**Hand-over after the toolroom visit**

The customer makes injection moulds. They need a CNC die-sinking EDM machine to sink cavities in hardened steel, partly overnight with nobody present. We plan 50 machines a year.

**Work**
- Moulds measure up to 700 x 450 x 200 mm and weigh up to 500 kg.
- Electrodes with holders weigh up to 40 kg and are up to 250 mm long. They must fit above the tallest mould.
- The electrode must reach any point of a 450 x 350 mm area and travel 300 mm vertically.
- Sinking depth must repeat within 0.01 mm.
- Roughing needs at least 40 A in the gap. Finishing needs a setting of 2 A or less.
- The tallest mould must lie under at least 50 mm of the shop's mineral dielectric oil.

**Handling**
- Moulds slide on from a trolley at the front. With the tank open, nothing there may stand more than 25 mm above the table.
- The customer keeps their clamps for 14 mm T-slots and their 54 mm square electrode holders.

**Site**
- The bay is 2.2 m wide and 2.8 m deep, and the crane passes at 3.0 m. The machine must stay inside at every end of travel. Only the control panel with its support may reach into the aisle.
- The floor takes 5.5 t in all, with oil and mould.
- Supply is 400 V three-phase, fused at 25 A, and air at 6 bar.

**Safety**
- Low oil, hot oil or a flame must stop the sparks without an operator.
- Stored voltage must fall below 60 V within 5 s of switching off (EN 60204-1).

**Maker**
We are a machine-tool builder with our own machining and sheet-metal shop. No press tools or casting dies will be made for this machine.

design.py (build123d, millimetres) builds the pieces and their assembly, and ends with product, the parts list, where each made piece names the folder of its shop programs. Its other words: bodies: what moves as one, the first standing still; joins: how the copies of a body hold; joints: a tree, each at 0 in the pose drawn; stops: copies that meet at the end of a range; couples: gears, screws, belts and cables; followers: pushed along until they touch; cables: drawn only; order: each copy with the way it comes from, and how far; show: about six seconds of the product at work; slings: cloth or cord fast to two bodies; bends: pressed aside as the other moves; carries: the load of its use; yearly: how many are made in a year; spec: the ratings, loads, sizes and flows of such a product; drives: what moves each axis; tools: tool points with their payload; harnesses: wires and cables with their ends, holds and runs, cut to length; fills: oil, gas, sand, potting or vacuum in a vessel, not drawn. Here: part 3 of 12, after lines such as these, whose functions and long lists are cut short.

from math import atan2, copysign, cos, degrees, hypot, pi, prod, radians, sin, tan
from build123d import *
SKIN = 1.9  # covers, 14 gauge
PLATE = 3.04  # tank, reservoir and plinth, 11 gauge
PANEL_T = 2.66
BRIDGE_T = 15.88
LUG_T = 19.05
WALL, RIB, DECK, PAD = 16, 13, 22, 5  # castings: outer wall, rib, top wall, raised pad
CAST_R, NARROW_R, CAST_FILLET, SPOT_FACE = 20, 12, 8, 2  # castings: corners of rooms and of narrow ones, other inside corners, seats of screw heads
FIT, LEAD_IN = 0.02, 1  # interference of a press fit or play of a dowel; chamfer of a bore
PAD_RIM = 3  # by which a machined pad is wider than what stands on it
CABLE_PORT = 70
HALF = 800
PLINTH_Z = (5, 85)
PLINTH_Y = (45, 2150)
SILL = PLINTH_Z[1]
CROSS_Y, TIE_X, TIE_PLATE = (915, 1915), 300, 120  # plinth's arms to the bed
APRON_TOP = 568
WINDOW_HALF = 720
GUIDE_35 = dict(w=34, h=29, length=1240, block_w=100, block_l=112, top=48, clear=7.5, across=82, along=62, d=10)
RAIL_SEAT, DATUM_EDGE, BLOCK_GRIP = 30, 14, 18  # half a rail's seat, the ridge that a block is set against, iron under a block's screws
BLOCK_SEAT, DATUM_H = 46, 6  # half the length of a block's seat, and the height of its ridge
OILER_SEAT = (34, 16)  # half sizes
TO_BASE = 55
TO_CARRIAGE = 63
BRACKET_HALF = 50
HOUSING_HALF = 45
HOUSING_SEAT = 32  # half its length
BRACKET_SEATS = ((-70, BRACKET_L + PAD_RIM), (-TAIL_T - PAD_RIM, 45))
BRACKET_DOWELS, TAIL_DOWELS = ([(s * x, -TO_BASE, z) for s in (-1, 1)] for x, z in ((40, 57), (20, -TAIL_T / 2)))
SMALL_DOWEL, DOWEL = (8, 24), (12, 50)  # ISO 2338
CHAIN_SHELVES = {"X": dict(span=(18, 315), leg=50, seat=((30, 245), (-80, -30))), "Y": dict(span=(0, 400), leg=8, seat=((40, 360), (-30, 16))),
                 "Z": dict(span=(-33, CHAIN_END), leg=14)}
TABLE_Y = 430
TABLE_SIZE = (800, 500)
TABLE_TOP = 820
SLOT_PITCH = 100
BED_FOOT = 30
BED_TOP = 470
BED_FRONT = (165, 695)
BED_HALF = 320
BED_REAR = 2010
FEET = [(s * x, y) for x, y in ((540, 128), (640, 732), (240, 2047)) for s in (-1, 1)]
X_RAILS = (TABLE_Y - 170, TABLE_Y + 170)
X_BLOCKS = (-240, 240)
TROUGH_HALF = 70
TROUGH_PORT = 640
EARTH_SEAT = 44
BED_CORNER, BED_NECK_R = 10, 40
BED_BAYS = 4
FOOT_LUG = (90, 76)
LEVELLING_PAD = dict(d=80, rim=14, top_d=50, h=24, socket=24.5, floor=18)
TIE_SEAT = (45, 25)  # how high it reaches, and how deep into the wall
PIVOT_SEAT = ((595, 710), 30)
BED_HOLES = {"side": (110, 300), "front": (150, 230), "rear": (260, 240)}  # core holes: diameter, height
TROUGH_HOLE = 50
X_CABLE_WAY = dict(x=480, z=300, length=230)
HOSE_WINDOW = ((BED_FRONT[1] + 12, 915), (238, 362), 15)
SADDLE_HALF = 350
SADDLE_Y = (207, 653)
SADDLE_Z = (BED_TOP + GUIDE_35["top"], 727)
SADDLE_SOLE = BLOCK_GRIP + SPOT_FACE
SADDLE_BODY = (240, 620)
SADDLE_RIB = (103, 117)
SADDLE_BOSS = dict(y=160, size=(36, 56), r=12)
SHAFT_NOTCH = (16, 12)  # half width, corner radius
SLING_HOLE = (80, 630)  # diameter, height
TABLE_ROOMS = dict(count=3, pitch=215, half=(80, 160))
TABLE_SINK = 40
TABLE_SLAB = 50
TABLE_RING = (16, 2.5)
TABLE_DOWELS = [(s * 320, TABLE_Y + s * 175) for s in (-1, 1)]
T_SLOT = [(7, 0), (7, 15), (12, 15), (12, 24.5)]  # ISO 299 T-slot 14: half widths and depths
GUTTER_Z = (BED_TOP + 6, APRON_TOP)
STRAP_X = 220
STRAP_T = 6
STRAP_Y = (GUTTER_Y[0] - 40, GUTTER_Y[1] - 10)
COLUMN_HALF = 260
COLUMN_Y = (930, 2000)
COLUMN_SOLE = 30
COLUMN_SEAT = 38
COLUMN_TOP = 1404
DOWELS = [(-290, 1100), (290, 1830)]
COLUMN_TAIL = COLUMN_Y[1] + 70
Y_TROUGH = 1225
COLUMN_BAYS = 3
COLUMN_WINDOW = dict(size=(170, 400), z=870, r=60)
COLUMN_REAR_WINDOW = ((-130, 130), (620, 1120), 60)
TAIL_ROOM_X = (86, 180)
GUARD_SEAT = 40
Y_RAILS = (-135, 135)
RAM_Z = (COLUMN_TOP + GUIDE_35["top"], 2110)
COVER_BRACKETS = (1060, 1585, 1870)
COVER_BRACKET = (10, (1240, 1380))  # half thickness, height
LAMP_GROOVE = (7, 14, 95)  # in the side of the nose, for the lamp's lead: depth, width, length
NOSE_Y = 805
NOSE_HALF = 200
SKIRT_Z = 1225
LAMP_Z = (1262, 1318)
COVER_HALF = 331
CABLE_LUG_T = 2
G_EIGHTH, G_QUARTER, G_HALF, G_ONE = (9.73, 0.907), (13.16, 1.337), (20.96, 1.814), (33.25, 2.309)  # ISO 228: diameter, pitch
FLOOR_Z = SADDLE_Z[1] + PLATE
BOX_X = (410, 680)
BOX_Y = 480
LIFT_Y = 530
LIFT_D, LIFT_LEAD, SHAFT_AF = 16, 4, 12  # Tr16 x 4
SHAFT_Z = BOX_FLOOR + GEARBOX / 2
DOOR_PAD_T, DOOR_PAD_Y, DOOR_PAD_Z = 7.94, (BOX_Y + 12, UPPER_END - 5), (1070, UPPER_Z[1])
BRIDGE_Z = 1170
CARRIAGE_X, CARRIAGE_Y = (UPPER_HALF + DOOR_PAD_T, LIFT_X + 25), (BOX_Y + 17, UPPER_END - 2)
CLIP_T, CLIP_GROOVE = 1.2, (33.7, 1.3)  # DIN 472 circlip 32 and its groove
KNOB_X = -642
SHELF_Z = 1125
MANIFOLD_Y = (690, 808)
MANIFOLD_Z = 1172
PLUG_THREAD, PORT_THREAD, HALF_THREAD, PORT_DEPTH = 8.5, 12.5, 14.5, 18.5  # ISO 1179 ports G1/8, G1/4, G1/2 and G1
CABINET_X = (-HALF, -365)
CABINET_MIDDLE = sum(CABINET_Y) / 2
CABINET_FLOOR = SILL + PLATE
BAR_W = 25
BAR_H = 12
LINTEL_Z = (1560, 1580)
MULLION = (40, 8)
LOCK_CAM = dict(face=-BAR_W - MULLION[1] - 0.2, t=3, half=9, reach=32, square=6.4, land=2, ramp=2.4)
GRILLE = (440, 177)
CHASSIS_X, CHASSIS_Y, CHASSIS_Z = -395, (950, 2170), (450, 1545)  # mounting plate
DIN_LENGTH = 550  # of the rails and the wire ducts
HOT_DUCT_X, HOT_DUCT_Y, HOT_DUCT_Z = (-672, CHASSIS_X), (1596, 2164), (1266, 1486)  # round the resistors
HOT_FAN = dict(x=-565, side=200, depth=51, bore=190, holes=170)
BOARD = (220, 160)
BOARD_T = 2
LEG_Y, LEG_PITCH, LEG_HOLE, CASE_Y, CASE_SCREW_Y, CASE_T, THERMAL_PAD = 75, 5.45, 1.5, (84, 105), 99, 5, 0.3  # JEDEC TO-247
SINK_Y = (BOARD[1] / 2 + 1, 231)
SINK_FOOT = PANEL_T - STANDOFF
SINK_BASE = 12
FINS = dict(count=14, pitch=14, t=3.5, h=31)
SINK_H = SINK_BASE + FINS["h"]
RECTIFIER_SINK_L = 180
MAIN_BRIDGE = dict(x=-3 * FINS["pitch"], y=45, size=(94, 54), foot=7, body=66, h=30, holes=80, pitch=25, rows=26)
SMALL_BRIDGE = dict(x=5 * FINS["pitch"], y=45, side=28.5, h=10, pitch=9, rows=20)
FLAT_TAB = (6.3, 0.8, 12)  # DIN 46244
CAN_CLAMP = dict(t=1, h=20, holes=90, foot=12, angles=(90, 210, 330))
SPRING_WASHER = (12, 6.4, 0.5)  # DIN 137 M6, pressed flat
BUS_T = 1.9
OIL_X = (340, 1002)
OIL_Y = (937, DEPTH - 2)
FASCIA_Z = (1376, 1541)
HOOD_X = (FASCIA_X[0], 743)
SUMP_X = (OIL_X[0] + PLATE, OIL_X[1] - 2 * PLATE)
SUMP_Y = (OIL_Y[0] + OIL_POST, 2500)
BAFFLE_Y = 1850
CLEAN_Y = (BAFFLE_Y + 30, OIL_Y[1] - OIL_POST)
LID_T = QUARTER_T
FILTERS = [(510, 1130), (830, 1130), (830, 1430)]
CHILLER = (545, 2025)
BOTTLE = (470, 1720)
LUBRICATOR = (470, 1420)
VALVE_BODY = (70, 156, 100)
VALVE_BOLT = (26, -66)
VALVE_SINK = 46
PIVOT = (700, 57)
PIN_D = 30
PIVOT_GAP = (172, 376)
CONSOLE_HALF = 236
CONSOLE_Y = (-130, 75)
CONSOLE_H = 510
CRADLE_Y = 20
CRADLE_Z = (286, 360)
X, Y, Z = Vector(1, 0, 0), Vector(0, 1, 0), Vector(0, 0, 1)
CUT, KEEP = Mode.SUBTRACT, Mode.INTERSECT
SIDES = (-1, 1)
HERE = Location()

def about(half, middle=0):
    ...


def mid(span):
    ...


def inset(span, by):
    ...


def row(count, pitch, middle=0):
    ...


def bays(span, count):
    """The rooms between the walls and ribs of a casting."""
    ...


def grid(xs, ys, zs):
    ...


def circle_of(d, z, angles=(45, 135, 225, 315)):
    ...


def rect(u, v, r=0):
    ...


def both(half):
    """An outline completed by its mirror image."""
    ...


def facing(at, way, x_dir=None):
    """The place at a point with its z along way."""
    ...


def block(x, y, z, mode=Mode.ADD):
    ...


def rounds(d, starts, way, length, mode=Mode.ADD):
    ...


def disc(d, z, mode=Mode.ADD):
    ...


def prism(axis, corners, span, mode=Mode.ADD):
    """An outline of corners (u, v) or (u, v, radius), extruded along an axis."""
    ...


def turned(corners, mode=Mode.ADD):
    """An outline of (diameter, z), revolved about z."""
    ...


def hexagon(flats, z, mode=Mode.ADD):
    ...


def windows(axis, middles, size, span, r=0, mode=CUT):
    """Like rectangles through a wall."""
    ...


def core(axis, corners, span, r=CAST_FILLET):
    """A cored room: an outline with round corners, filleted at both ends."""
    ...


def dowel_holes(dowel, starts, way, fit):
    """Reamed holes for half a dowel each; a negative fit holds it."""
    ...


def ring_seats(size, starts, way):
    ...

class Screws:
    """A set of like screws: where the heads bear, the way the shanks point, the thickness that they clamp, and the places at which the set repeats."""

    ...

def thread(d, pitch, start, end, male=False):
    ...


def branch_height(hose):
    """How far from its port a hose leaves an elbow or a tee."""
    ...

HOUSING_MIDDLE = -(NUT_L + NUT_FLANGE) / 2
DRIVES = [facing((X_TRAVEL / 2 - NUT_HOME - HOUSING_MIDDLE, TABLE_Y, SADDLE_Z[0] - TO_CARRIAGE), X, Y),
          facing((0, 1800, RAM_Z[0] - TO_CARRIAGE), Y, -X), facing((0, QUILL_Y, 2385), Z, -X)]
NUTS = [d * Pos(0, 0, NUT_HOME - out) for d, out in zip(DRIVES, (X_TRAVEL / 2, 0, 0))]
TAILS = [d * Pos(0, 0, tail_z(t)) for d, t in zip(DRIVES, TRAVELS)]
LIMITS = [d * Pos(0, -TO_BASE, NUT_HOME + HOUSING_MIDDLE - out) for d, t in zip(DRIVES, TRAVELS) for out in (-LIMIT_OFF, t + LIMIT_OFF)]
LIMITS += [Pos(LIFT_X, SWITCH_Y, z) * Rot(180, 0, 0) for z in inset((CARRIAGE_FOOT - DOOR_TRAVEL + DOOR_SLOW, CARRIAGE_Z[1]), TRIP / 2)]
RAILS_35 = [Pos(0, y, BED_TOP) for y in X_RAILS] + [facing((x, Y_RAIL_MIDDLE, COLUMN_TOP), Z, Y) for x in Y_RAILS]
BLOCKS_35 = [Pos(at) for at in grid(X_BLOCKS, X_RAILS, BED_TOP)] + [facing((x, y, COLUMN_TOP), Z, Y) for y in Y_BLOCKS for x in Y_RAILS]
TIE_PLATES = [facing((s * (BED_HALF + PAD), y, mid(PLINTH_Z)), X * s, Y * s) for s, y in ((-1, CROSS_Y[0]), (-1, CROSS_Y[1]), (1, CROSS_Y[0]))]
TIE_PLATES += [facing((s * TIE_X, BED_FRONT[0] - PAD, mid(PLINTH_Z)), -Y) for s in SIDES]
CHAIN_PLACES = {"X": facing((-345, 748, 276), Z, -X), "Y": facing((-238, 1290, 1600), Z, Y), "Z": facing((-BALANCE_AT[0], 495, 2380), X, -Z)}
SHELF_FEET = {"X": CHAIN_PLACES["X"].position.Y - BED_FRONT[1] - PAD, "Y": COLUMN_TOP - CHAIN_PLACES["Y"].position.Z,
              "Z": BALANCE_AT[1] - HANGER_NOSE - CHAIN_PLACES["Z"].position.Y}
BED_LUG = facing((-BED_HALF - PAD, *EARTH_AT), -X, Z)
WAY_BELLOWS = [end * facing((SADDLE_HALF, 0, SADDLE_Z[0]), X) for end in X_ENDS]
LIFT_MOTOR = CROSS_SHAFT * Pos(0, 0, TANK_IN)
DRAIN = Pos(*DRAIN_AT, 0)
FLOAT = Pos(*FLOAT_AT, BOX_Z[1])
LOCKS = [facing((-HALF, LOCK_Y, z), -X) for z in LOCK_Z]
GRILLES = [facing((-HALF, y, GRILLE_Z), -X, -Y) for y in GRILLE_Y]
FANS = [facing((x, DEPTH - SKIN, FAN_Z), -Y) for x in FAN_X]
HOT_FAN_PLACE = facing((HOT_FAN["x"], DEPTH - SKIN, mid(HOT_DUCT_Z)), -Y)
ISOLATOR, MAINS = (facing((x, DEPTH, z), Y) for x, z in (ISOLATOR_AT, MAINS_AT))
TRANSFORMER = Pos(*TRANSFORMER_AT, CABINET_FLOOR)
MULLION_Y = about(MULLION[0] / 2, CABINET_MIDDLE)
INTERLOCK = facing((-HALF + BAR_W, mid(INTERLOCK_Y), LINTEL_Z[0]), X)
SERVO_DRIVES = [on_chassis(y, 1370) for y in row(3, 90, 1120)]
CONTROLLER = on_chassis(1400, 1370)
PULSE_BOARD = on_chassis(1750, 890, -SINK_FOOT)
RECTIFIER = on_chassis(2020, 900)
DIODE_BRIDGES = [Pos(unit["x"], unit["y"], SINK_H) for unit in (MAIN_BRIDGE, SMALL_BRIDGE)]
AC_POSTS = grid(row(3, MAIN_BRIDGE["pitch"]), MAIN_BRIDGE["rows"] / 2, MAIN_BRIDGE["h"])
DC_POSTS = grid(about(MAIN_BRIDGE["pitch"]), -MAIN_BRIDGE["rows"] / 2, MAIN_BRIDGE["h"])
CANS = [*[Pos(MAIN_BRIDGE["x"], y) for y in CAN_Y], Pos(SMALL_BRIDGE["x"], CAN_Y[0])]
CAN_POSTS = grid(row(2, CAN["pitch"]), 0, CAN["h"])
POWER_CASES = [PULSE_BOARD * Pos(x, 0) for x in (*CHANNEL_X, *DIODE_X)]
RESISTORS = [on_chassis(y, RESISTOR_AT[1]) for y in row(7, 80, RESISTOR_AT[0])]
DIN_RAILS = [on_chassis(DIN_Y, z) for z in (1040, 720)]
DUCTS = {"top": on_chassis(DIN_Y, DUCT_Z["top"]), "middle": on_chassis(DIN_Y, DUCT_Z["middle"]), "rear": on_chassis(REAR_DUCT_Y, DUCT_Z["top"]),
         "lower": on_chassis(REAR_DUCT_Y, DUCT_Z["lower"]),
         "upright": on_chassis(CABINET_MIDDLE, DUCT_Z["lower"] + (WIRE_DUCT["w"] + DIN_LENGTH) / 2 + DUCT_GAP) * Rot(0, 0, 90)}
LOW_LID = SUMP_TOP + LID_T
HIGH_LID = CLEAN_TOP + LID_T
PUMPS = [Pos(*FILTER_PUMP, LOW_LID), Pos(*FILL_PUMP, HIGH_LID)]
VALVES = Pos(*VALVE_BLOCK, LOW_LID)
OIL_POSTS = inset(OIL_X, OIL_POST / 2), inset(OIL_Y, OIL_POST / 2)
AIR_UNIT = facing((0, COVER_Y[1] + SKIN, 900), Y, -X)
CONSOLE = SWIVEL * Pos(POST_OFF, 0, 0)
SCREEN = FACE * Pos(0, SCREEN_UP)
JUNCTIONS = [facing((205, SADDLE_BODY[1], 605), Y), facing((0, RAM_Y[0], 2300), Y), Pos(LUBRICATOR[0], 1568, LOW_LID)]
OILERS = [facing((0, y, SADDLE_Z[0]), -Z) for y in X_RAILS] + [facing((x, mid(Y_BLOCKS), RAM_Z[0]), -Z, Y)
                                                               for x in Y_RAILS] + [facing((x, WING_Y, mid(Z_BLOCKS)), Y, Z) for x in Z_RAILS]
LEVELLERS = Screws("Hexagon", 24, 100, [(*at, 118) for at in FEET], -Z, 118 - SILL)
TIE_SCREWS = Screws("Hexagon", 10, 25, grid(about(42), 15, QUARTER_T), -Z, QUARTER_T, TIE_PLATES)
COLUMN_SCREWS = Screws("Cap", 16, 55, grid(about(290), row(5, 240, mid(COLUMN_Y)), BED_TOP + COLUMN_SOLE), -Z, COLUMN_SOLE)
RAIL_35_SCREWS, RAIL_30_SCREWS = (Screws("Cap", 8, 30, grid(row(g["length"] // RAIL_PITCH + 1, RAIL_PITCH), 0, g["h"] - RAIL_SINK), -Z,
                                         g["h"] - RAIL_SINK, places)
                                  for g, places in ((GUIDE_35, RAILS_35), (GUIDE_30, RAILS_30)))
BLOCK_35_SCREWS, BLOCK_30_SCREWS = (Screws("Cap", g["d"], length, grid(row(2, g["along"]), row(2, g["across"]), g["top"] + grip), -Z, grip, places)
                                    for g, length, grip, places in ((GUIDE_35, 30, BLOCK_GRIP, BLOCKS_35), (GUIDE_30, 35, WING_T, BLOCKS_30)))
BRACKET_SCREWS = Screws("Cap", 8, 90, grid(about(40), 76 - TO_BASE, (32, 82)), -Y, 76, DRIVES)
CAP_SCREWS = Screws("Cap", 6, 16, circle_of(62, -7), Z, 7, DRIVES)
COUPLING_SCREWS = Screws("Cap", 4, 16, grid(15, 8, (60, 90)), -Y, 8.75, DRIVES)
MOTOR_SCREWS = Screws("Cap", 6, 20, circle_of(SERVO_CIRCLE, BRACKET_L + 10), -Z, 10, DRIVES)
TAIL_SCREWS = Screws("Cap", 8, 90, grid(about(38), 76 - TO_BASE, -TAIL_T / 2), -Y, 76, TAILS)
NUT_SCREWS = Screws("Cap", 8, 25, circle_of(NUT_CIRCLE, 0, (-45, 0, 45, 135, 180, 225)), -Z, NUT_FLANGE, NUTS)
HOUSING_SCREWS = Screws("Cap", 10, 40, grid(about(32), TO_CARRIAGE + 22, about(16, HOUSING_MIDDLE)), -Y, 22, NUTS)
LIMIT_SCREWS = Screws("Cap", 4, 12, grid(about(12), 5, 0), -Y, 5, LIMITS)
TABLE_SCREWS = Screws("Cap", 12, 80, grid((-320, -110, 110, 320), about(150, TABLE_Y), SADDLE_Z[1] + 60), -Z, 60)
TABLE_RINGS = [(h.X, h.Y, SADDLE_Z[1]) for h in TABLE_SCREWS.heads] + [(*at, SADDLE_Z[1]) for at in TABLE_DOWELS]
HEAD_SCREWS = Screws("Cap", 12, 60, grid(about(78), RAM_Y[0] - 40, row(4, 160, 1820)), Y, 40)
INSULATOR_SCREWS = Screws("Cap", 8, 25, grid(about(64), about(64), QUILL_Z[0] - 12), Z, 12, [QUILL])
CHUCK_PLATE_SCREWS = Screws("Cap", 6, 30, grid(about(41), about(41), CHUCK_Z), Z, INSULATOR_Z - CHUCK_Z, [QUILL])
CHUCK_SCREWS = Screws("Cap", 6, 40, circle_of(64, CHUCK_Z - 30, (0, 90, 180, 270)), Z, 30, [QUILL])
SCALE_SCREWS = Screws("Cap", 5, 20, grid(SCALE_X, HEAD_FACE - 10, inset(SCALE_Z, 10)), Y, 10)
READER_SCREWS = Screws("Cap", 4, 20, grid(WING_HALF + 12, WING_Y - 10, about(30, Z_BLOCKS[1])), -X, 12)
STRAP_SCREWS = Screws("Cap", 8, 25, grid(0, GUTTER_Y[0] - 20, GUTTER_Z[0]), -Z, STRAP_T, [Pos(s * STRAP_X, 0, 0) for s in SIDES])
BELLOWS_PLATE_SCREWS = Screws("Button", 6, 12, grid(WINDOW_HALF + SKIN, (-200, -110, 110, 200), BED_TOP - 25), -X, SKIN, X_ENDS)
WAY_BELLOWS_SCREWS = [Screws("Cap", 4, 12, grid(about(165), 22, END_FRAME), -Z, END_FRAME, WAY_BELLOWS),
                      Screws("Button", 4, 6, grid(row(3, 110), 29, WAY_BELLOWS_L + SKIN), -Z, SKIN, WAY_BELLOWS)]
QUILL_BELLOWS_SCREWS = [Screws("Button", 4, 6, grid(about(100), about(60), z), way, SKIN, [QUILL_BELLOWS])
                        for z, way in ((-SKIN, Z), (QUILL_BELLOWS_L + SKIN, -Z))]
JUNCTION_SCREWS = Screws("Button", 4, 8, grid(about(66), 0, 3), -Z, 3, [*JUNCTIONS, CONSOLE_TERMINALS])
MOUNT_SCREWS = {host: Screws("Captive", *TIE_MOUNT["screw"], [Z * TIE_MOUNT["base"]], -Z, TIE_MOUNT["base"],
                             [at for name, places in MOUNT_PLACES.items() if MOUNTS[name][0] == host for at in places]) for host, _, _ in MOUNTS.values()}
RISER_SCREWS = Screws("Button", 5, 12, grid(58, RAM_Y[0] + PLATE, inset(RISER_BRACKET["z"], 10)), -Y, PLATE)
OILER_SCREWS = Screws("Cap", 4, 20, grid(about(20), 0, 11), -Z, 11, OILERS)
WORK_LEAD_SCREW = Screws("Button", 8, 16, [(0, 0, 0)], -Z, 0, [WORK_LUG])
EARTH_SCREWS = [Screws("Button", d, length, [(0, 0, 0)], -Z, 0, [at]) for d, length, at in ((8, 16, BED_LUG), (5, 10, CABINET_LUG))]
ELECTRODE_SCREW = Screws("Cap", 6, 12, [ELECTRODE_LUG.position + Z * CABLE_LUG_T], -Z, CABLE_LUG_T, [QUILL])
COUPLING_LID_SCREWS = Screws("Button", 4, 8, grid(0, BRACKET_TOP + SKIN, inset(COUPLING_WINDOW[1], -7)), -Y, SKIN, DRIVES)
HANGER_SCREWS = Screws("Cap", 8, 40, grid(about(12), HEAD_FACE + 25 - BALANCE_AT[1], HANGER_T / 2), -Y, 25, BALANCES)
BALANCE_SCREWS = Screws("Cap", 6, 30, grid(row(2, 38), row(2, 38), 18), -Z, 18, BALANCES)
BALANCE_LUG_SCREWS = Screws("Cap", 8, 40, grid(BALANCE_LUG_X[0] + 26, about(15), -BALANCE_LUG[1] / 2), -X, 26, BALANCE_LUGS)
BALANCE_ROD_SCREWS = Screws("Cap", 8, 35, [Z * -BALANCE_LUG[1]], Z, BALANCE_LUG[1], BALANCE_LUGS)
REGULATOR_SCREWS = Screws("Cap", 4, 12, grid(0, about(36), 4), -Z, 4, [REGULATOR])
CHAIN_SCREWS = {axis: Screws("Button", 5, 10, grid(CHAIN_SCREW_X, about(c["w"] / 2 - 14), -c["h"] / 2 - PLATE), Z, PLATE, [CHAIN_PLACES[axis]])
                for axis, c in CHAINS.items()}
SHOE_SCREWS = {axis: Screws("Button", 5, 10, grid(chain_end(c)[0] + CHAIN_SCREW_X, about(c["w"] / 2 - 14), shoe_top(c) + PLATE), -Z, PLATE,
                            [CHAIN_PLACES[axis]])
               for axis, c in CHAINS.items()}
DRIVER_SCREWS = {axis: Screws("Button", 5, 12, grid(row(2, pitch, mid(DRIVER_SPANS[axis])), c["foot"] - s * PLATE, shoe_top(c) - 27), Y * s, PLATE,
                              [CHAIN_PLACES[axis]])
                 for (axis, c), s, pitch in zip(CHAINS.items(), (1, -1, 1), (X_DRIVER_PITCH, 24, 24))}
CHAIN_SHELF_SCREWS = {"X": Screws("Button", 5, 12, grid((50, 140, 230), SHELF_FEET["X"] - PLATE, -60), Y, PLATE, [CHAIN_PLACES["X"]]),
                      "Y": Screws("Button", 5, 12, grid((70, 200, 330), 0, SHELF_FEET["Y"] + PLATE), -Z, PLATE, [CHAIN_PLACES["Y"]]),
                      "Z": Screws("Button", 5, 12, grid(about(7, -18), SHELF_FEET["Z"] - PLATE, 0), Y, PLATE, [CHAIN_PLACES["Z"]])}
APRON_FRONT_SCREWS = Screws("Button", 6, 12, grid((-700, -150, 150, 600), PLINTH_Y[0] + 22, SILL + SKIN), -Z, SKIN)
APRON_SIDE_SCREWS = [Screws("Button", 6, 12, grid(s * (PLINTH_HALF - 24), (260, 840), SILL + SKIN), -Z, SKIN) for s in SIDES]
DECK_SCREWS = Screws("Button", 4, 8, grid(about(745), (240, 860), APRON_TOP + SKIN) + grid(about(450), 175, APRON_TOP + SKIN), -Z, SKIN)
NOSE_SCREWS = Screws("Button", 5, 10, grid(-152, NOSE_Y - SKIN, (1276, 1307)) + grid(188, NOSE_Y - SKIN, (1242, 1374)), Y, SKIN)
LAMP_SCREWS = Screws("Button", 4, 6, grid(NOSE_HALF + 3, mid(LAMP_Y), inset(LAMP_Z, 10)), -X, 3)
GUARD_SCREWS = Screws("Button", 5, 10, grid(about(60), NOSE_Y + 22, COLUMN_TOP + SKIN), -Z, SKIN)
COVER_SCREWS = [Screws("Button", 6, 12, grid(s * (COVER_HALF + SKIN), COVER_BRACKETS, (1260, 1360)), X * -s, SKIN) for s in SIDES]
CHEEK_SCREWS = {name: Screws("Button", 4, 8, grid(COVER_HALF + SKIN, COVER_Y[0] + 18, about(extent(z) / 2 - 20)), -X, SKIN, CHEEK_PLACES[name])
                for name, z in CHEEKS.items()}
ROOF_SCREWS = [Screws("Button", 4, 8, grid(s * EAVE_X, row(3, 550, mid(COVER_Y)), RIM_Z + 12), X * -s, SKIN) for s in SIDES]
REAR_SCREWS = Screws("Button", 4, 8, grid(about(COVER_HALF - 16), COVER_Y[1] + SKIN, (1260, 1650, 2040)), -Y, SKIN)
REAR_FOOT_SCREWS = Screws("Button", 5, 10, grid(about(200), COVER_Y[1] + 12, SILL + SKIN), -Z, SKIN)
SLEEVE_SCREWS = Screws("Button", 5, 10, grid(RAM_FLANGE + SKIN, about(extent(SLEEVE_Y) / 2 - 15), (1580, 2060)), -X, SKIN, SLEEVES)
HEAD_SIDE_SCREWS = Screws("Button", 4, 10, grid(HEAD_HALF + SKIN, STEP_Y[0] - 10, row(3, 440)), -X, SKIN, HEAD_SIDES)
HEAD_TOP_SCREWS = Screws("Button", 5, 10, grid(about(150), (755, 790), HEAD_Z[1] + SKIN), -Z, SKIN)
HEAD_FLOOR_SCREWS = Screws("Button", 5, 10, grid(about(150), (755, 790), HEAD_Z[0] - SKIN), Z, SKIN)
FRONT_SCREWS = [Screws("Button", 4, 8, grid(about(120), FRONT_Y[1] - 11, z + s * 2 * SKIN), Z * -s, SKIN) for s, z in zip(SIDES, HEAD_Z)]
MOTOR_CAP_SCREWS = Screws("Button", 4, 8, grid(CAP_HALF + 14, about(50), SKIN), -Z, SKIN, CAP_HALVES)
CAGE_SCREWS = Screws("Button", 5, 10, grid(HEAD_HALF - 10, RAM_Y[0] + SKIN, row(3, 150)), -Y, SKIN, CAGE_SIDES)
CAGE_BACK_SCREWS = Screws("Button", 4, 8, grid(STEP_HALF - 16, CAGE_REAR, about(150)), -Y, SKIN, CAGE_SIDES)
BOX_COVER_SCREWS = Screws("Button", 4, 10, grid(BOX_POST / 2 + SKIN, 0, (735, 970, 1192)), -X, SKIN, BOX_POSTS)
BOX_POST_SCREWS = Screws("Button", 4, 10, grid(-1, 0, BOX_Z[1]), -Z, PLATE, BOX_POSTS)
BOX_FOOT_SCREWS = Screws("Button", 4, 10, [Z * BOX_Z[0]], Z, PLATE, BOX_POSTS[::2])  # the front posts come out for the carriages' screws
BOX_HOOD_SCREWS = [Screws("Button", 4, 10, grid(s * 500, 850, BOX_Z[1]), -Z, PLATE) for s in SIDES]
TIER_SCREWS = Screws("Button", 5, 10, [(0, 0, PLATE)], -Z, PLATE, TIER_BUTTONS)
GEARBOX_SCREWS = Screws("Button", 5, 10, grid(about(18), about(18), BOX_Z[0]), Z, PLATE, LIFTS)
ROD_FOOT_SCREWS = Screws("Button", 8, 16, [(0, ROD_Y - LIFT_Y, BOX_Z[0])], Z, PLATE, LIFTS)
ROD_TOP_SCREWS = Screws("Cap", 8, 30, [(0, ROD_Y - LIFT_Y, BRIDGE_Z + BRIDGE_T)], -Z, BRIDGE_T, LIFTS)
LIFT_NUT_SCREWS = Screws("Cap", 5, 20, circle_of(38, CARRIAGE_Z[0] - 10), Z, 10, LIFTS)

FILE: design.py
CARRIAGE_SCREWS = [Screws("Cap", 8, 30, grid(s * (CARRIAGE_X[0] + 22.5), (LIFT_Y - 23, LIFT_Y + 29), inset(DOOR_PAD_Z, 14)), X * -s, 22.5)
                   for s in SIDES]
BRIDGE_SCREWS = [Screws("Cap", 6, 16, grid(s * BOX_X[0], (520, 600), BRIDGE_Z + BRIDGE_T / 2), X * s, PLATE) for s in SIDES]
LIFT_MOTOR_SCREWS = Screws("Button", 5, 10, grid(about(28), about(16), PLATE), -Z, PLATE, [LIFT_MOTOR])
SHAFT_SCREW = Screws("Set", 5, 6, [(0, -SHAFT_AF / 2 - 6, -58)], Y, 0, [LIFT_MOTOR])
SLOT_PLATE_SCREWS = Screws("Button", 4, 6, grid(KNOB_X + 2, BOX_Y - SKIN, (957, 1180)), Y, SKIN)
CYLINDER_SCREWS = Screws("Cap", 5, 80, circle_of(46, SHELF_Z + 74, (45, 225)), -Z, 74, [DRAIN])
MANIFOLD_SCREWS = Screws("Button", 5, 10, grid(BOX_X[0] + PLATE, inset(MANIFOLD_Y, 16), MANIFOLD_Z), -X, PLATE)
FLOAT_SCREWS = Screws("Cap", 4, 12, grid(about(60), 0, 7), -Z, 7, [FLOAT])

# Screws of the cabinet
CABINET_SCREWS = Screws("Cap", 6, 12, grid((-700, -460), [y + 5 for y in CROSS_Y], CABINET_FLOOR), -Z, PLATE)
MULLION_SCREWS = Screws("Cap", 5, 20, grid(-HALF + BAR_W + MULLION[1], inset(MULLION_Y, 10), (CABINET_FLOOR + BAR_H / 2 + 1, mid(LINTEL_Z))), -X,
                        MULLION[1])
CHASSIS_SCREWS = Screws("Cap", 6, 12, grid(CABINET_X[1] - 2 * SKIN - PANEL_T, row(4, 380, CABINET_MIDDLE), inset(CHASSIS_Z, 12)), X, PANEL_T)
GRILLE_SCREWS = Screws("Button", 4, 10, grid(about(GRILLE[0] / 2 - 8), about(GRILLE[1] / 2 - 8), 5), -Z, 5, GRILLES)
CAM_SCREWS = Screws("Button", 4, 8, [(0, 0, LOCK_CAM["face"] - LOCK_CAM["t"])], Z, LOCK_CAM["t"], LOCKS)
FAN_SCREWS = Screws("Button", 4, 10, grid(row(2, 105), row(2, 105), -SKIN), Z, SKIN, FANS)
HOT_FAN_SCREWS = Screws("Button", 5, 10, grid(row(2, HOT_FAN["holes"]), row(2, HOT_FAN["holes"]), -SKIN), Z, SKIN, [HOT_FAN_PLACE])
HOT_DUCT_SCREWS = Screws("Button", 5, 10, grid(CHASSIS_X - SKIN, row(3, 240, mid(HOT_DUCT_Y)), HOT_DUCT_Z[1] + 12), X, SKIN)
ISOLATOR_SCREWS = Screws("Cap", 4, 12, grid(about(24), about(24), 4), -Z, 4 + SKIN, [ISOLATOR])
INTERLOCK_SCREWS = Screws("Cap", 4, 20, grid(about(11), 10, 12), -Z, 12, [INTERLOCK])
TRANSFORMER_SCREWS = Screws("Cap", 6, 12, grid(about(88), about(120), 6), -Z, 6, [TRANSFORMER])
SERVO_DRIVE_SCREWS = Screws("Button", 5, 10, grid(0, about(100), 3), -Z, 3, SERVO_DRIVES)
CONTROLLER_SCREWS = Screws("Button", 5, 10, grid(about(100), about(110), 3), -Z, 3, [CONTROLLER])
RESISTOR_SCREWS = Screws("Button", 5, 10, grid(0, about(130), 3), -Z, 3, RESISTORS)
RECTIFIER_SCREWS = Screws("Cap", 5, 50, grid(about(6 * FINS["pitch"]), inset((0, RECTIFIER_SINK_L), 10), SINK_H), -Z, SINK_H, [RECTIFIER])
MAIN_BRIDGE_SCREWS = Screws("Cap", 6, 20, grid(row(2, MAIN_BRIDGE["holes"]), 0, MAIN_BRIDGE["foot"]), -Z, MAIN_BRIDGE["foot"],
                            [RECTIFIER * DIODE_BRIDGES[0]])

SMALL_BRIDGE_SCREW = Screws("Cap", 5, 20, [(0, 0, SMALL_BRIDGE["h"])], -Z, SMALL_BRIDGE["h"], [RECTIFIER * DIODE_BRIDGES[1]])
CAN_SCREWS = Screws("Button", 4, 8, circle_of(CAN_CLAMP["holes"], CAN_CLAMP["t"], CAN_CLAMP["angles"]), -Z, CAN_CLAMP["t"],
                    [RECTIFIER * at for at in CANS])
TERMINAL_SCREWS = [Screws("Cap", 6, 12, [Vector(at) + Z * (stack + SPRING_WASHER[2]) for at in posts], -Z, stack + SPRING_WASHER[2], [RECTIFIER * unit])
                   for unit, posts, stack in ((DIODE_BRIDGES[0], AC_POSTS, 0), (DIODE_BRIDGES[0], DC_POSTS, BUS_T),
                                              (CANS[0], CAN_POSTS, BUS_T + FLAT_TAB[1]), (CANS[1], CAN_POSTS, BUS_T + FLAT_TAB[1]), (CANS[2], CAN_POSTS, FLAT_TAB[1]))]
TERMINAL_WASHERS = [screws.places[0] * Pos(head - Z * SPRING_WASHER[2]) for screws in TERMINAL_SCREWS for head in screws.heads]
SINK_SCREWS = Screws("Cap", 4, 20, grid(about(BOARD[0] / 2 - 8), inset(SINK_Y, 15), SINK_FOOT + SINK_BASE), -Z, SINK_BASE, [PULSE_BOARD])
CASE_SCREWS = Screws("Cap", 3, 12, [(0, CASE_SCREW_Y, SINK_FOOT + SINK_BASE + THERMAL_PAD + CASE_T)], -Z, THERMAL_PAD + CASE_T, POWER_CASES)
BOARD_SCREWS = Screws("Cap", 3, 12, [at for at in grid(*[row(3, side / 2 - 6) for side in BOARD], BOARD_T) if at[0] or at[1] <= 0], -Z,
                      BOARD_T, [PULSE_BOARD])
DIN_SCREWS = Screws("Button", 5, 10, grid(about(260), 0, 1), -Z, 1, DIN_RAILS)
DUCT_SCREWS = Screws("Button", 5, 10, grid(about(DIN_LENGTH / 2 - 35), 0, 2), -Z, 2, DUCTS.values())
CHASSIS_TAPS = (DIN_SCREWS, DUCT_SCREWS, SERVO_DRIVE_SCREWS, RESISTOR_SCREWS, CONTROLLER_SCREWS, RECTIFIER_SCREWS, SINK_SCREWS, CAN_SCREWS)

# Screws of the oil unit
OIL_FRONT_SCREWS = Screws("Button", 5, 10, grid(OIL_POSTS[0], OIL_Y[0] - SKIN, (130, 660, 1100)), Y, SKIN)
OIL_REAR_SCREWS = Screws("Button", 5, 10, grid(OIL_POSTS[0], OIL_Y[1] + SKIN, (620, 1050, 1480)), -Y, SKIN)
OIL_SIDE_SCREWS = Screws("Button", 5, 10, grid(OIL_X[1] + SKIN, OIL_POSTS[1], (700, 1300)), -X, SKIN)
OIL_ROOF_SCREWS = Screws("Button", 6, 12, grid(*OIL_POSTS, FASCIA_Z[1]), -Z, SKIN)
HOOD_SCREWS = Screws("Button", 4, 8, grid(HOOD_X[1] + 14, row(4, 380, mid(OIL_Y)), FASCIA_Z[1] + SKIN), -Z, SKIN)
LOW_LID_SCREWS = Screws("Button", 5, 12, grid(inset(SUMP_X, 10), row(3, 380, (SUMP_Y[0] + BAFFLE_Y) / 2), LOW_LID), -Z, LID_T)
HIGH_LID_SCREWS = Screws("Button", 5, 12, grid(inset(SUMP_X, 10), row(2, 250, (CLEAN_Y[1] + BAFFLE_Y) / 2), HIGH_LID), -Z, LID_T)
PUMP_SCREWS = Screws("Cap", 6, 16, circle_of(176, 10), -Z, 10, PUMPS)
FILTER_SCREWS = Screws("Cap", 6, 12, circle_of(280, 6), -Z, 6, [Pos(*at, LOW_LID) for at in FILTERS])
CHILLER_SCREWS = Screws("Cap", 6, 12, grid(about(162), about(140), 6), -Z, 6, [Pos(*CHILLER, HIGH_LID)])
BOTTLE_SCREWS = Screws("Cap", 6, 12, circle_of(190, 6), -Z, 6, [Pos(*BOTTLE, LOW_LID)])
LUBRICATOR_SCREWS = Screws("Cap", 6, 12, grid(0, about(90), 6), -Z, 6, [Pos(*LUBRICATOR, LOW_LID)])
VALVE_SCREWS = Screws("Cap", 6, 60, [(s * VALVE_BOLT[0], s * VALVE_BOLT[1], VALVE_BODY[2] - VALVE_SINK) for s in SIDES], -Z,
                      VALVE_BODY[2] - VALVE_SINK, [VALVES])
AIR_SCREWS = Screws("Button", 4, 8, grid(about(85), 0, 3), -Z, 3, [AIR_UNIT])
LINK_SCREWS = Screws("Button", 6, 12, grid((260, 295), PLINTH_Y[1] + PLATE, mid(PLINTH_Z)), -Y, PLATE)

# Screws of the console
PIVOT_SCREWS = Screws("Cap", 12, 40, grid((620, 690), BED_FRONT[0] - PAD - LUG_T, (215, 335)), Y, LUG_T)
PIN_SCREW = Screws("Set", 8, 20, [(PIVOT[0] + PIN_D / 2 + 20, PIVOT[1], PIVOT_GAP[1] + LUG_T / 2)], -X, 0)
CONSOLE_BACK_SCREWS = Screws("Button", 4, 8, grid(row(3, 200), CONSOLE_Y[1] + SKIN, (15, CONSOLE_H - 15)), -Y, SKIN, [CONSOLE])
SHELF_SCREWS = Screws("Button", 4, 8, grid(about(200), (-112, -72), -SKIN), Z, SKIN, [CONSOLE])
SCREEN_SCREWS = Screws("Button", 4, 6, grid(about(170), about(172), -SKIN), Z, SKIN, [CONSOLE * SCREEN])
CRADLE_SCREWS = Screws("Button", 4, 8, grid(-CONSOLE_HALF - SKIN, CRADLE_Y - 24, inset(CRADLE_Z, 20)), X, SKIN, [CONSOLE])


# Plain forms that several pieces share
def ring(outside, inside, z):
    with BuildPart() as p:
        disc(outside, z)
        disc(inside, z, CUT)
    return p.part


def bar(x, y, z):
    with BuildPart() as p:
        block(x, y, z)
    return p.part


def other_hand(part):
    with BuildPart() as p:
        add(part)
        mirror(about=Plane.YZ, mode=Mode.REPLACE)
    return p.part


# Standard parts
def make_screw(name):
    kind, d, length = name.split()[0], *map(int, name.split("M")[1].split("x"))
    with BuildPart() as p:
        disc(d, (-length, 0))
        if kind == "Cap":
            head, key = {3: (5.5, 2.5), 4: (7, 3), 5: (8.5, 4), 6: (10, 5), 8: (13, 6), 10: (16, 8), 12: (18, 10), 16: (24, 14)}[d]
            disc(head, (0, d))
            hexagon(key, (d / 2, d), CUT)
        elif kind == "Button":
            head, key = {4: (7.6, 2.5), 5: (9.5, 3), 6: (10.5, 4), 8: (14, 5)}[d]
            turned([(0, 0), (head, 0), (0.9 * head, 0.22 * d), (0.8 * d, 0.55 * d), (0, 0.55 * d)])
            hexagon(key, (0.2 * d, d), CUT)
        elif kind == "Hexagon":
            flats, height = {10: (16, 6.4), 24: (36, 15)}[d]
            hexagon(flats, (0, height))
        else:
            hexagon(d / 2, (-d / 2, 0), CUT)
    return p.part


def make_nut(d, flats, height):
    with BuildPart() as p:
        hexagon(flats, (0, height))
        disc(d, (0, height), CUT)
    return p.part


def make_pin(d, length):
    with BuildPart() as p:
        disc(d, (0, length))
        chamfer(p.edges().filter_by(GeomType.CIRCLE), d / 10)
    return p.part


def make_circlip():
    """DIN 472, as it sits in its groove."""
    with BuildPart() as p:
        disc(CLIP_GROOVE[0], (0, CLIP_T))
        rounds(28.5, [(0, 0.6, 0)], Z, CLIP_T, CUT)
        rounds(5.4, grid(about(4.5), 13.2, 0), Z, CLIP_T)
        block(about(2.5), (0, CLIP_GROOVE[0]), (0, CLIP_T), CUT)
        rounds(2.5, grid(about(4.5), 13.2, 0), Z, CLIP_T, CUT)
    return p.part


def make_clinch_nut():
    with BuildPart() as p:
        turned([(6, -0.9), (8.7, -0.9), (8.7, 0), (11, 0), (11, 4), (6, 4)])
    return p.part


def make_o_ring(bore, cord):
    with BuildPart() as p:
        Torus((bore + cord) / 2, cord / 2)
    return p.part


def make_cable_lug(d):
    """Crimp lug, bent square."""
    with BuildPart() as p:
        prism(Z, rect(about(d), (-d, d + 9), 4), (0, CABLE_LUG_T))
        rounds(8.5, [(0, d + 5, 0)], Z, 22)
        rounds(5.5, [(0, d + 5, 6)], Z, 16, CUT)
        disc(d + 0.4, (0, CABLE_LUG_T), CUT)
    return p.part


def make_air_fitting():
    with BuildPart() as p:
        disc(G_EIGHTH[0], (-6, 0))
        hexagon(13, (0, 7))
        disc(12, (7, 16))
        disc(4, (-6, 16), CUT)
        disc(6, (2, 16), CUT)
    return p.part


def pipe_ports(size, places, depth):
    """ISO 228 ports, each into the face at its place."""
    with Locations(places):
        disc(size[0], (-depth, 0), CUT)


def port_threads(size, places, depth):
    return [thread(*size, at.position, (at * Pos(0, 0, -depth)).position) for at in places]


def make_hose_fitting(size, hose, *angles):
    """An ISO 228 stud with crimped ferrules: one straight on, or one to the side at each angle"""
    rise = branch_height(hose)
    tails = [Rot(0, 0, angle) * facing(Z * rise, X) for angle in angles] or [HERE]
    with BuildPart() as p:
        disc(size[0], (-10, 0))
        if angles:
            disc(hose + 8, (0, 2 * rise - 4))
        else:
            hexagon(hose + 8, (0, 10))
        with Locations(tails):
            disc(hose + 6, (0, hose + 20))
            disc(hose, (hose / 2 + 8, hose + 20), CUT)
        with Locations(tails):
            disc(0.7 * hose, (0, hose + 20), CUT)
        disc(0.72 * hose, (-10, rise + 0.4 * hose), CUT)
    return p.part


def make_pipe_plug(size, length, key, collar=0):
    with BuildPart() as p:
        disc(size[0], (-length, 0))
        if collar:
            disc(size[0] + 6, (0, collar))
        hexagon(key, (collar - 0.7 * key, collar), CUT)
    return p.part


def make_sight_glass():
    with BuildPart() as p:
        disc(G_ONE[0], (-PORT_DEPTH, 0))
        hexagon(40, (0, 9))
        disc(24, (6, 9), CUT)
        disc(24, (-PORT_DEPTH, 3), CUT)
    return p.part


# Castings
def drive_pads(k):
    """Pads for a feed drive's brackets and limit switches."""
    for place, z in zip((DRIVES[k], TAILS[k]), BRACKET_SEATS):
        with Locations(place):
            block(about(BRACKET_HALF + 2), (-TO_BASE - PAD, -TO_BASE), z)


def slide_pads(k):
    """Pads under the saddle or the ram, for four blocks, two oil distributors and the nut's housing."""
    with Locations(BLOCKS_35[4 * k:4 * k + 4]):
        block(about(BLOCK_SEAT), about(GUIDE_35["block_w"] / 2 + PAD_RIM), (GUIDE_35["top"], GUIDE_35["top"] + PAD))
    with Locations(OILERS[2 * k:2 * k + 2]):
        block(about(OILER_SEAT[0]), about(OILER_SEAT[1]), (-PAD, 0))
    with Locations(NUTS[k]):
        block(about(HOUSING_HALF + PAD_RIM), (TO_CARRIAGE, TO_CARRIAGE + PAD), about(HOUSING_SEAT, HOUSING_MIDDLE))


def holes_for_drive(k):
    BRACKET_SCREWS.tap([DRIVES[k]])
    TAIL_SCREWS.tap([TAILS[k]])
    LIMIT_SCREWS.tap(LIMITS[2 * k:2 * k + 2])
    for place, dowels in ((DRIVES[k], BRACKET_DOWELS), (TAILS[k], TAIL_DOWELS)):
        with Locations(place):
            dowel_holes(SMALL_DOWEL, dowels, -Y, -FIT)

def bed_casting():
    front, neck, cast_top, below = about(WINDOW_HALF), (BED_FRONT[1] - WALL, BED_REAR), BED_TOP - PAD, BED_FOOT - CAST_R
    trough, trough_floor, seat = about(TROUGH_HALF, TABLE_Y), SADDLE_Z[0] - TO_CARRIAGE - TO_BASE - PAD, about(GUIDE_35["length"] / 2 + 2 * PAD)
    with BuildPart() as p:
        prism(Z, both([(WINDOW_HALF, BED_FRONT[0], BED_CORNER), (WINDOW_HALF, BED_FRONT[1], BED_CORNER), (BED_HALF, BED_FRONT[1], BED_NECK_R),
                       (BED_HALF, BED_REAR, BED_CORNER)]), (BED_FOOT, cast_top))
        # rooms, open to the floor, and the trough of the X drive
        for y, top in (((BED_FRONT[0] + WALL, trough[0] - RIB), cast_top), (trough, trough_floor), ((trough[1] + RIB, neck[0]), cast_top)):
            for x in bays(front, BED_BAYS):
                core(Z, rect(x, y, CAST_R), (below, top - DECK))
        for y in bays(neck, BED_BAYS):
            core(Z, rect(about(BED_HALF - WALL), y, CAST_R), (below, cast_top - DECK))
        core(Z, rect(inset(front, WALL), trough, CAST_R), (trough_floor, BED_TOP + CAST_R))
        drive_pads(0)
        # rail seats, the rear one with a datum edge
        for y in X_RAILS:
            block(seat, about(RAIL_SEAT, y), (cast_top, BED_TOP))
        block(seat, (X_RAILS[1] + GUIDE_35["w"] / 2, X_RAILS[1] + RAIL_SEAT), (BED_TOP, BED_TOP + PAD))
        # seats of column, gutter, plinth, console arm, chain shelf and earth lug
        for s in SIDES:
            block((s * (COLUMN_HALF - WALL), s * BED_HALF), COLUMN_Y, (cast_top, BED_TOP))
            rounds(2 * COLUMN_SCREWS.d, [(h.X, h.Y, BED_TOP) for h in COLUMN_SCREWS.heads if s * h.X > 0], -Z, COLUMN_SEAT)
            block(about(RIB, s * STRAP_X), STRAP_Y, (cast_top, GUTTER_Z[0] - STRAP_T))
        with Locations(TIE_PLATES):
            block(about(TIE_PLATE / 2), (BED_FOOT - mid(PLINTH_Z), TIE_SEAT[0]), (-PAD - TIE_SEAT[1], 0))
        block(PIVOT_SEAT[0], (BED_FRONT[0] - PAD, BED_FRONT[0] + PIVOT_SEAT[1]), inset(PIVOT_GAP, -LUG_T))
        with Locations(CHAIN_PLACES["X"]):
            block(CHAIN_SHELVES["X"]["seat"][0], (SHELF_FEET["X"], SHELF_FEET["X"] + PAD), CHAIN_SHELVES["X"]["seat"][1])
        with Locations(BED_LUG):
            disc(EARTH_SEAT, (-PAD, 0))
        # levelling lugs, core holes, holes for lifting bars
        windows(Z, FEET, FOOT_LUG, (BED_FOOT, SILL), mode=Mode.ADD)
        (side_d, side_z), (front_d, front_z), (rear_d, rear_z) = BED_HOLES.values()
        rounds(side_d, [(-BED_HALF, mid(y), side_z) for y in bays(neck, BED_BAYS)], X, 2 * BED_HALF, CUT)
        rounds(front_d, [(mid(x), BED_FRONT[0], front_z) for x in bays(front, BED_BAYS)[:3]], Y, X_RAILS[1] - BED_FRONT[0], CUT)
        rounds(front_d, [(mid(x), X_RAILS[1], front_z) for x in bays(front, BED_BAYS)[1:3]], Y, BED_FRONT[1] - X_RAILS[1], CUT)
        rounds(rear_d, [(0, BED_FRONT[1] + WALL, rear_z)], Y, BED_REAR, CUT)
        # ways for cables and hoses
        rounds(TROUGH_HOLE, [(TROUGH_PORT, TABLE_Y, trough_floor)], -Z, DECK, CUT)
        rounds(CABLE_PORT, [(X_CABLE_WAY["x"], BED_FRONT[1], X_CABLE_WAY["z"])], -Y, X_CABLE_WAY["length"], CUT)
        prism(X, rect(*HOSE_WINDOW), about(BED_NECK_R + PAD, -BED_HALF), CUT)
    return p.part


def make_bed():
    with BuildPart() as p:
        add(bed_casting())
        for screws in (LEVELLERS, EARTH_SCREWS[0], TIE_SCREWS, COLUMN_SCREWS, STRAP_SCREWS, BELLOWS_PLATE_SCREWS, PIVOT_SCREWS,
                       CHAIN_SHELF_SCREWS["X"], MOUNT_SCREWS["Bed"]):
            screws.tap(screws.places)
        RAIL_35_SCREWS.tap(RAILS_35[:2])
        holes_for_drive(0)
        dowel_holes(DOWEL, [(*at, BED_TOP) for at in DOWELS], -Z, -FIT)
    return p.part


def levelling_pad_section():
    d, rim, top_d, h, socket, floor = LEVELLING_PAD.values()
    return [(0, 0), (d - 2 * LEAD_IN, 0), (d, LEAD_IN), (d, rim), (top_d, h), (socket, h), (socket, floor), (0, floor)]


def make_levelling_pad():
    with BuildPart() as p:
        turned(levelling_pad_section())
    return p.part


def column_casting():
    cast_top, trough_floor = COLUMN_TOP - PAD, RAM_Z[0] - TO_CARRIAGE - TO_BASE - PAD
    nose, inner, flange, ceiling = NOSE_HALF - 4, COLUMN_HALF - WALL, BED_TOP + COLUMN_SOLE + SPOT_FACE, cast_top - DECK
    with BuildPart() as p:
        prism(Y, both([(BED_HALF, BED_TOP), (BED_HALF, flange, 5), (COLUMN_HALF, flange, CAST_FILLET), (COLUMN_HALF, cast_top, 5)]), COLUMN_Y)
        # nose and tail carry the ends of the rails
        prism(X, [(NOSE_Y, cast_top), (NOSE_Y, SKIRT_Z + 5), (COLUMN_Y[0], SKIRT_Z + 5, CAST_FILLET), (COLUMN_Y[0], SKIRT_Z - CAST_R),
                  (COLUMN_Y[1], SKIRT_Z + 5), (COLUMN_TAIL, trough_floor - DECK), (COLUMN_TAIL, cast_top)], about(nose))
        for y in COVER_BRACKETS:
            block(about(COVER_HALF), about(COVER_BRACKET[0], y), COVER_BRACKET[1])
        # rooms, open to the bed, and the trough of the Y drive
        for y in bays(COLUMN_Y, COLUMN_BAYS):
            core(Y, both([(inner, BED_TOP - 2 * CAST_R, CAST_R), (inner, ceiling, CAST_R), (TROUGH_HALF + WALL, ceiling, CAST_R),
                          (TROUGH_HALF + WALL, trough_floor - DECK, CAST_R)]), y)
        core(Y, rect(about(nose - DECK), (SKIRT_Z + 5 + WALL, ceiling), CAST_R), (NOSE_Y + DECK, Y_TROUGH - WALL))
        for s in SIDES:
            core(Y, rect(sorted(s * x for x in TAIL_ROOM_X), (trough_floor - PAD, ceiling), CAST_R), (COLUMN_Y[1], COLUMN_TAIL + CAST_R))
        core(Z, rect(about(TROUGH_HALF), (Y_TROUGH, COLUMN_TAIL + 1.5 * CAST_R), CAST_R), (trough_floor, COLUMN_TOP + CAST_R))
        drive_pads(1)
        # core windows, which also take the lifting bars
        windows(X, [(mid(y), COLUMN_WINDOW["z"]) for y in bays(COLUMN_Y, COLUMN_BAYS)], COLUMN_WINDOW["size"], about(COLUMN_HALF), COLUMN_WINDOW["r"])
        prism(Y, rect(*COLUMN_REAR_WINDOW), (COLUMN_Y[0] + WALL, COLUMN_Y[1]), CUT)
        depth, width, length = LAMP_GROOVE
        prism(Y, rect(about(depth, nose), about(width / 2, mid(LAMP_Z)), 3), (NOSE_Y, NOSE_Y + length), CUT)
        # seats of the rails, the right one with a datum edge, of the rail guard and of the chain's shelf
        for x in Y_RAILS:
            block(about(RAIL_SEAT, x), (NOSE_Y, COLUMN_TAIL), (cast_top, COLUMN_TOP))
        block((Y_RAILS[1] + GUIDE_35["w"] / 2, Y_RAILS[1] + RAIL_SEAT), (NOSE_Y + 2 * PAD, COLUMN_TAIL), (COLUMN_TOP, COLUMN_TOP + PAD))
        block(Y_RAILS, (NOSE_Y, NOSE_Y + GUARD_SEAT), (cast_top, COLUMN_TOP))
        with Locations(CHAIN_PLACES["Y"]):
            block(*CHAIN_SHELVES["Y"]["seat"], (SHELF_FEET["Y"] - PAD, SHELF_FEET["Y"]))
    return p.part


def make_column():
    with BuildPart() as p:
        add(column_casting())
        COLUMN_SCREWS.clear(sink=SPOT_FACE)
        rounds(DOWEL[0] + FIT, [(*at, BED_TOP) for at in DOWELS], Z, COLUMN_SOLE + SPOT_FACE, CUT)
        RAIL_35_SCREWS.tap(RAILS_35[2:])
        holes_for_drive(1)
        for screws in (NOSE_SCREWS, GUARD_SCREWS, *COVER_SCREWS, CHAIN_SHELF_SCREWS["Y"], MOUNT_SCREWS["Column"]):
            screws.tap(screws.places)
    return p.part


def saddle_casting():
    under, sole, (front, rear), datum = SADDLE_Z[0] + PAD, SADDLE_Z[0] + SADDLE_SOLE, SADDLE_BODY, X_RAILS[1] - GUIDE_35["block_w"] / 2
    with BuildPart() as p:
        prism(X, [(SADDLE_Y[0], under), (SADDLE_Y[1], under), (SADDLE_Y[1], sole), (rear, sole, CAST_FILLET), (rear, SADDLE_Z[1]),
                  (front, SADDLE_Z[1]), (front, sole, CAST_FILLET), (SADDLE_Y[0], sole)], about(SADDLE_HALF))
        for x in ((-SADDLE_HALF + WALL, -SADDLE_RIB[1]), about(SADDLE_RIB[0]), (SADDLE_RIB[1], SADDLE_HALF - WALL)):
            core(Z, rect(x, inset(SADDLE_BODY, WALL), CAST_R), (sole, SADDLE_Z[1] + CAST_R), PAD)
        for s in SIDES:  # lands for the bellows
            block((s * (SADDLE_HALF - WALL), s * SADDLE_HALF), SADDLE_Y, (sole, APRON_TOP))
        # bosses for the screws of the table and of the nut's housing
        bosses = [(h.X, TABLE_Y + copysign(SADDLE_BOSS["y"], h.Y - TABLE_Y)) for h in TABLE_SCREWS.heads]
        windows(Z, bosses, SADDLE_BOSS["size"], (sole, SADDLE_Z[1]), SADDLE_BOSS["r"], Mode.ADD)
        prism(Z, rect(about(HOUSING_SEAT), about(HOUSING_HALF + PAD_RIM, TABLE_Y), SADDLE_BOSS["r"]),
              (sole, SADDLE_Z[0] + HOUSING_SCREWS.grip + SPOT_FACE))
        slide_pads(0)
        for x in X_BLOCKS:
            block(about(BLOCK_SEAT, x), (datum - DATUM_EDGE, datum), (SADDLE_Z[0] - DATUM_H, under))
        half, r = SHAFT_NOTCH
        prism(X, rect(about(half, LIFT_Y), (SHAFT_Z - half, SADDLE_Z[1] + CAST_R), r), about(SADDLE_HALF), CUT)  # cross shaft
        rounds(SLING_HOLE[0], [(-SADDLE_HALF, TABLE_Y, SLING_HOLE[1])], X, 2 * SADDLE_HALF, CUT)  # for a sling
    return p.part


def make_saddle():
    with BuildPart() as p:
        add(saddle_casting())
        BLOCK_35_SCREWS.clear(BLOCKS_35[:4], sink=SPOT_FACE)
        HOUSING_SCREWS.clear(NUTS[:1], sink=SPOT_FACE)
        for screws in (TABLE_SCREWS, WORK_LEAD_SCREW, DRIVER_SCREWS["X"], MOUNT_SCREWS["Saddle"]):
            screws.tap(screws.places)
        ring_seats(TABLE_RING, TABLE_RINGS, -Z)
        dowel_holes(DOWEL, [(*at, SADDLE_Z[1]) for at in TABLE_DOWELS], -Z, -FIT)
        JUNCTION_SCREWS.tap(JUNCTIONS[:1])
        OILER_SCREWS.tap(OILERS[:2])
        WAY_BELLOWS_SCREWS[0].tap(WAY_BELLOWS)
    return p.part


def table_casting():
    slab = TABLE_TOP - TABLE_SLAB
    with BuildPart() as p:
        block(about(TABLE_SIZE[0] / 2), about(TABLE_SIZE[1] / 2, TABLE_Y), (slab, TABLE_TOP))
        prism(Z, rect(about(SADDLE_HALF), SADDLE_BODY, BED_CORNER), (FLOOR_Z, slab))
        fillet(p.faces().filter_by(Axis.Z).sort_by(Axis.Z)[1].inner_wires()[0].edges(), CAST_FILLET)
        for x in row(TABLE_ROOMS["count"], TABLE_ROOMS["pitch"]):
            core(Z, rect(about(TABLE_ROOMS["half"][0], x), about(TABLE_ROOMS["half"][1], TABLE_Y), CAST_R), (FLOOR_Z - CAST_R, slab))
    return p.part


def t_slots():
    return [[(y + u, TABLE_TOP - v) for u, v in both(T_SLOT)] for y in row(5, SLOT_PITCH, TABLE_Y)]


def make_table():
    with BuildPart() as p:
        add(table_casting())
        for slot in t_slots():
            prism(X, slot, about(TABLE_SIZE[0] / 2), CUT)
        TABLE_SCREWS.clear(sink=TABLE_SINK)
        dowel_holes(DOWEL, [(*at, FLOOR_Z) for at in TABLE_DOWELS], Z, FIT)
    return p.part
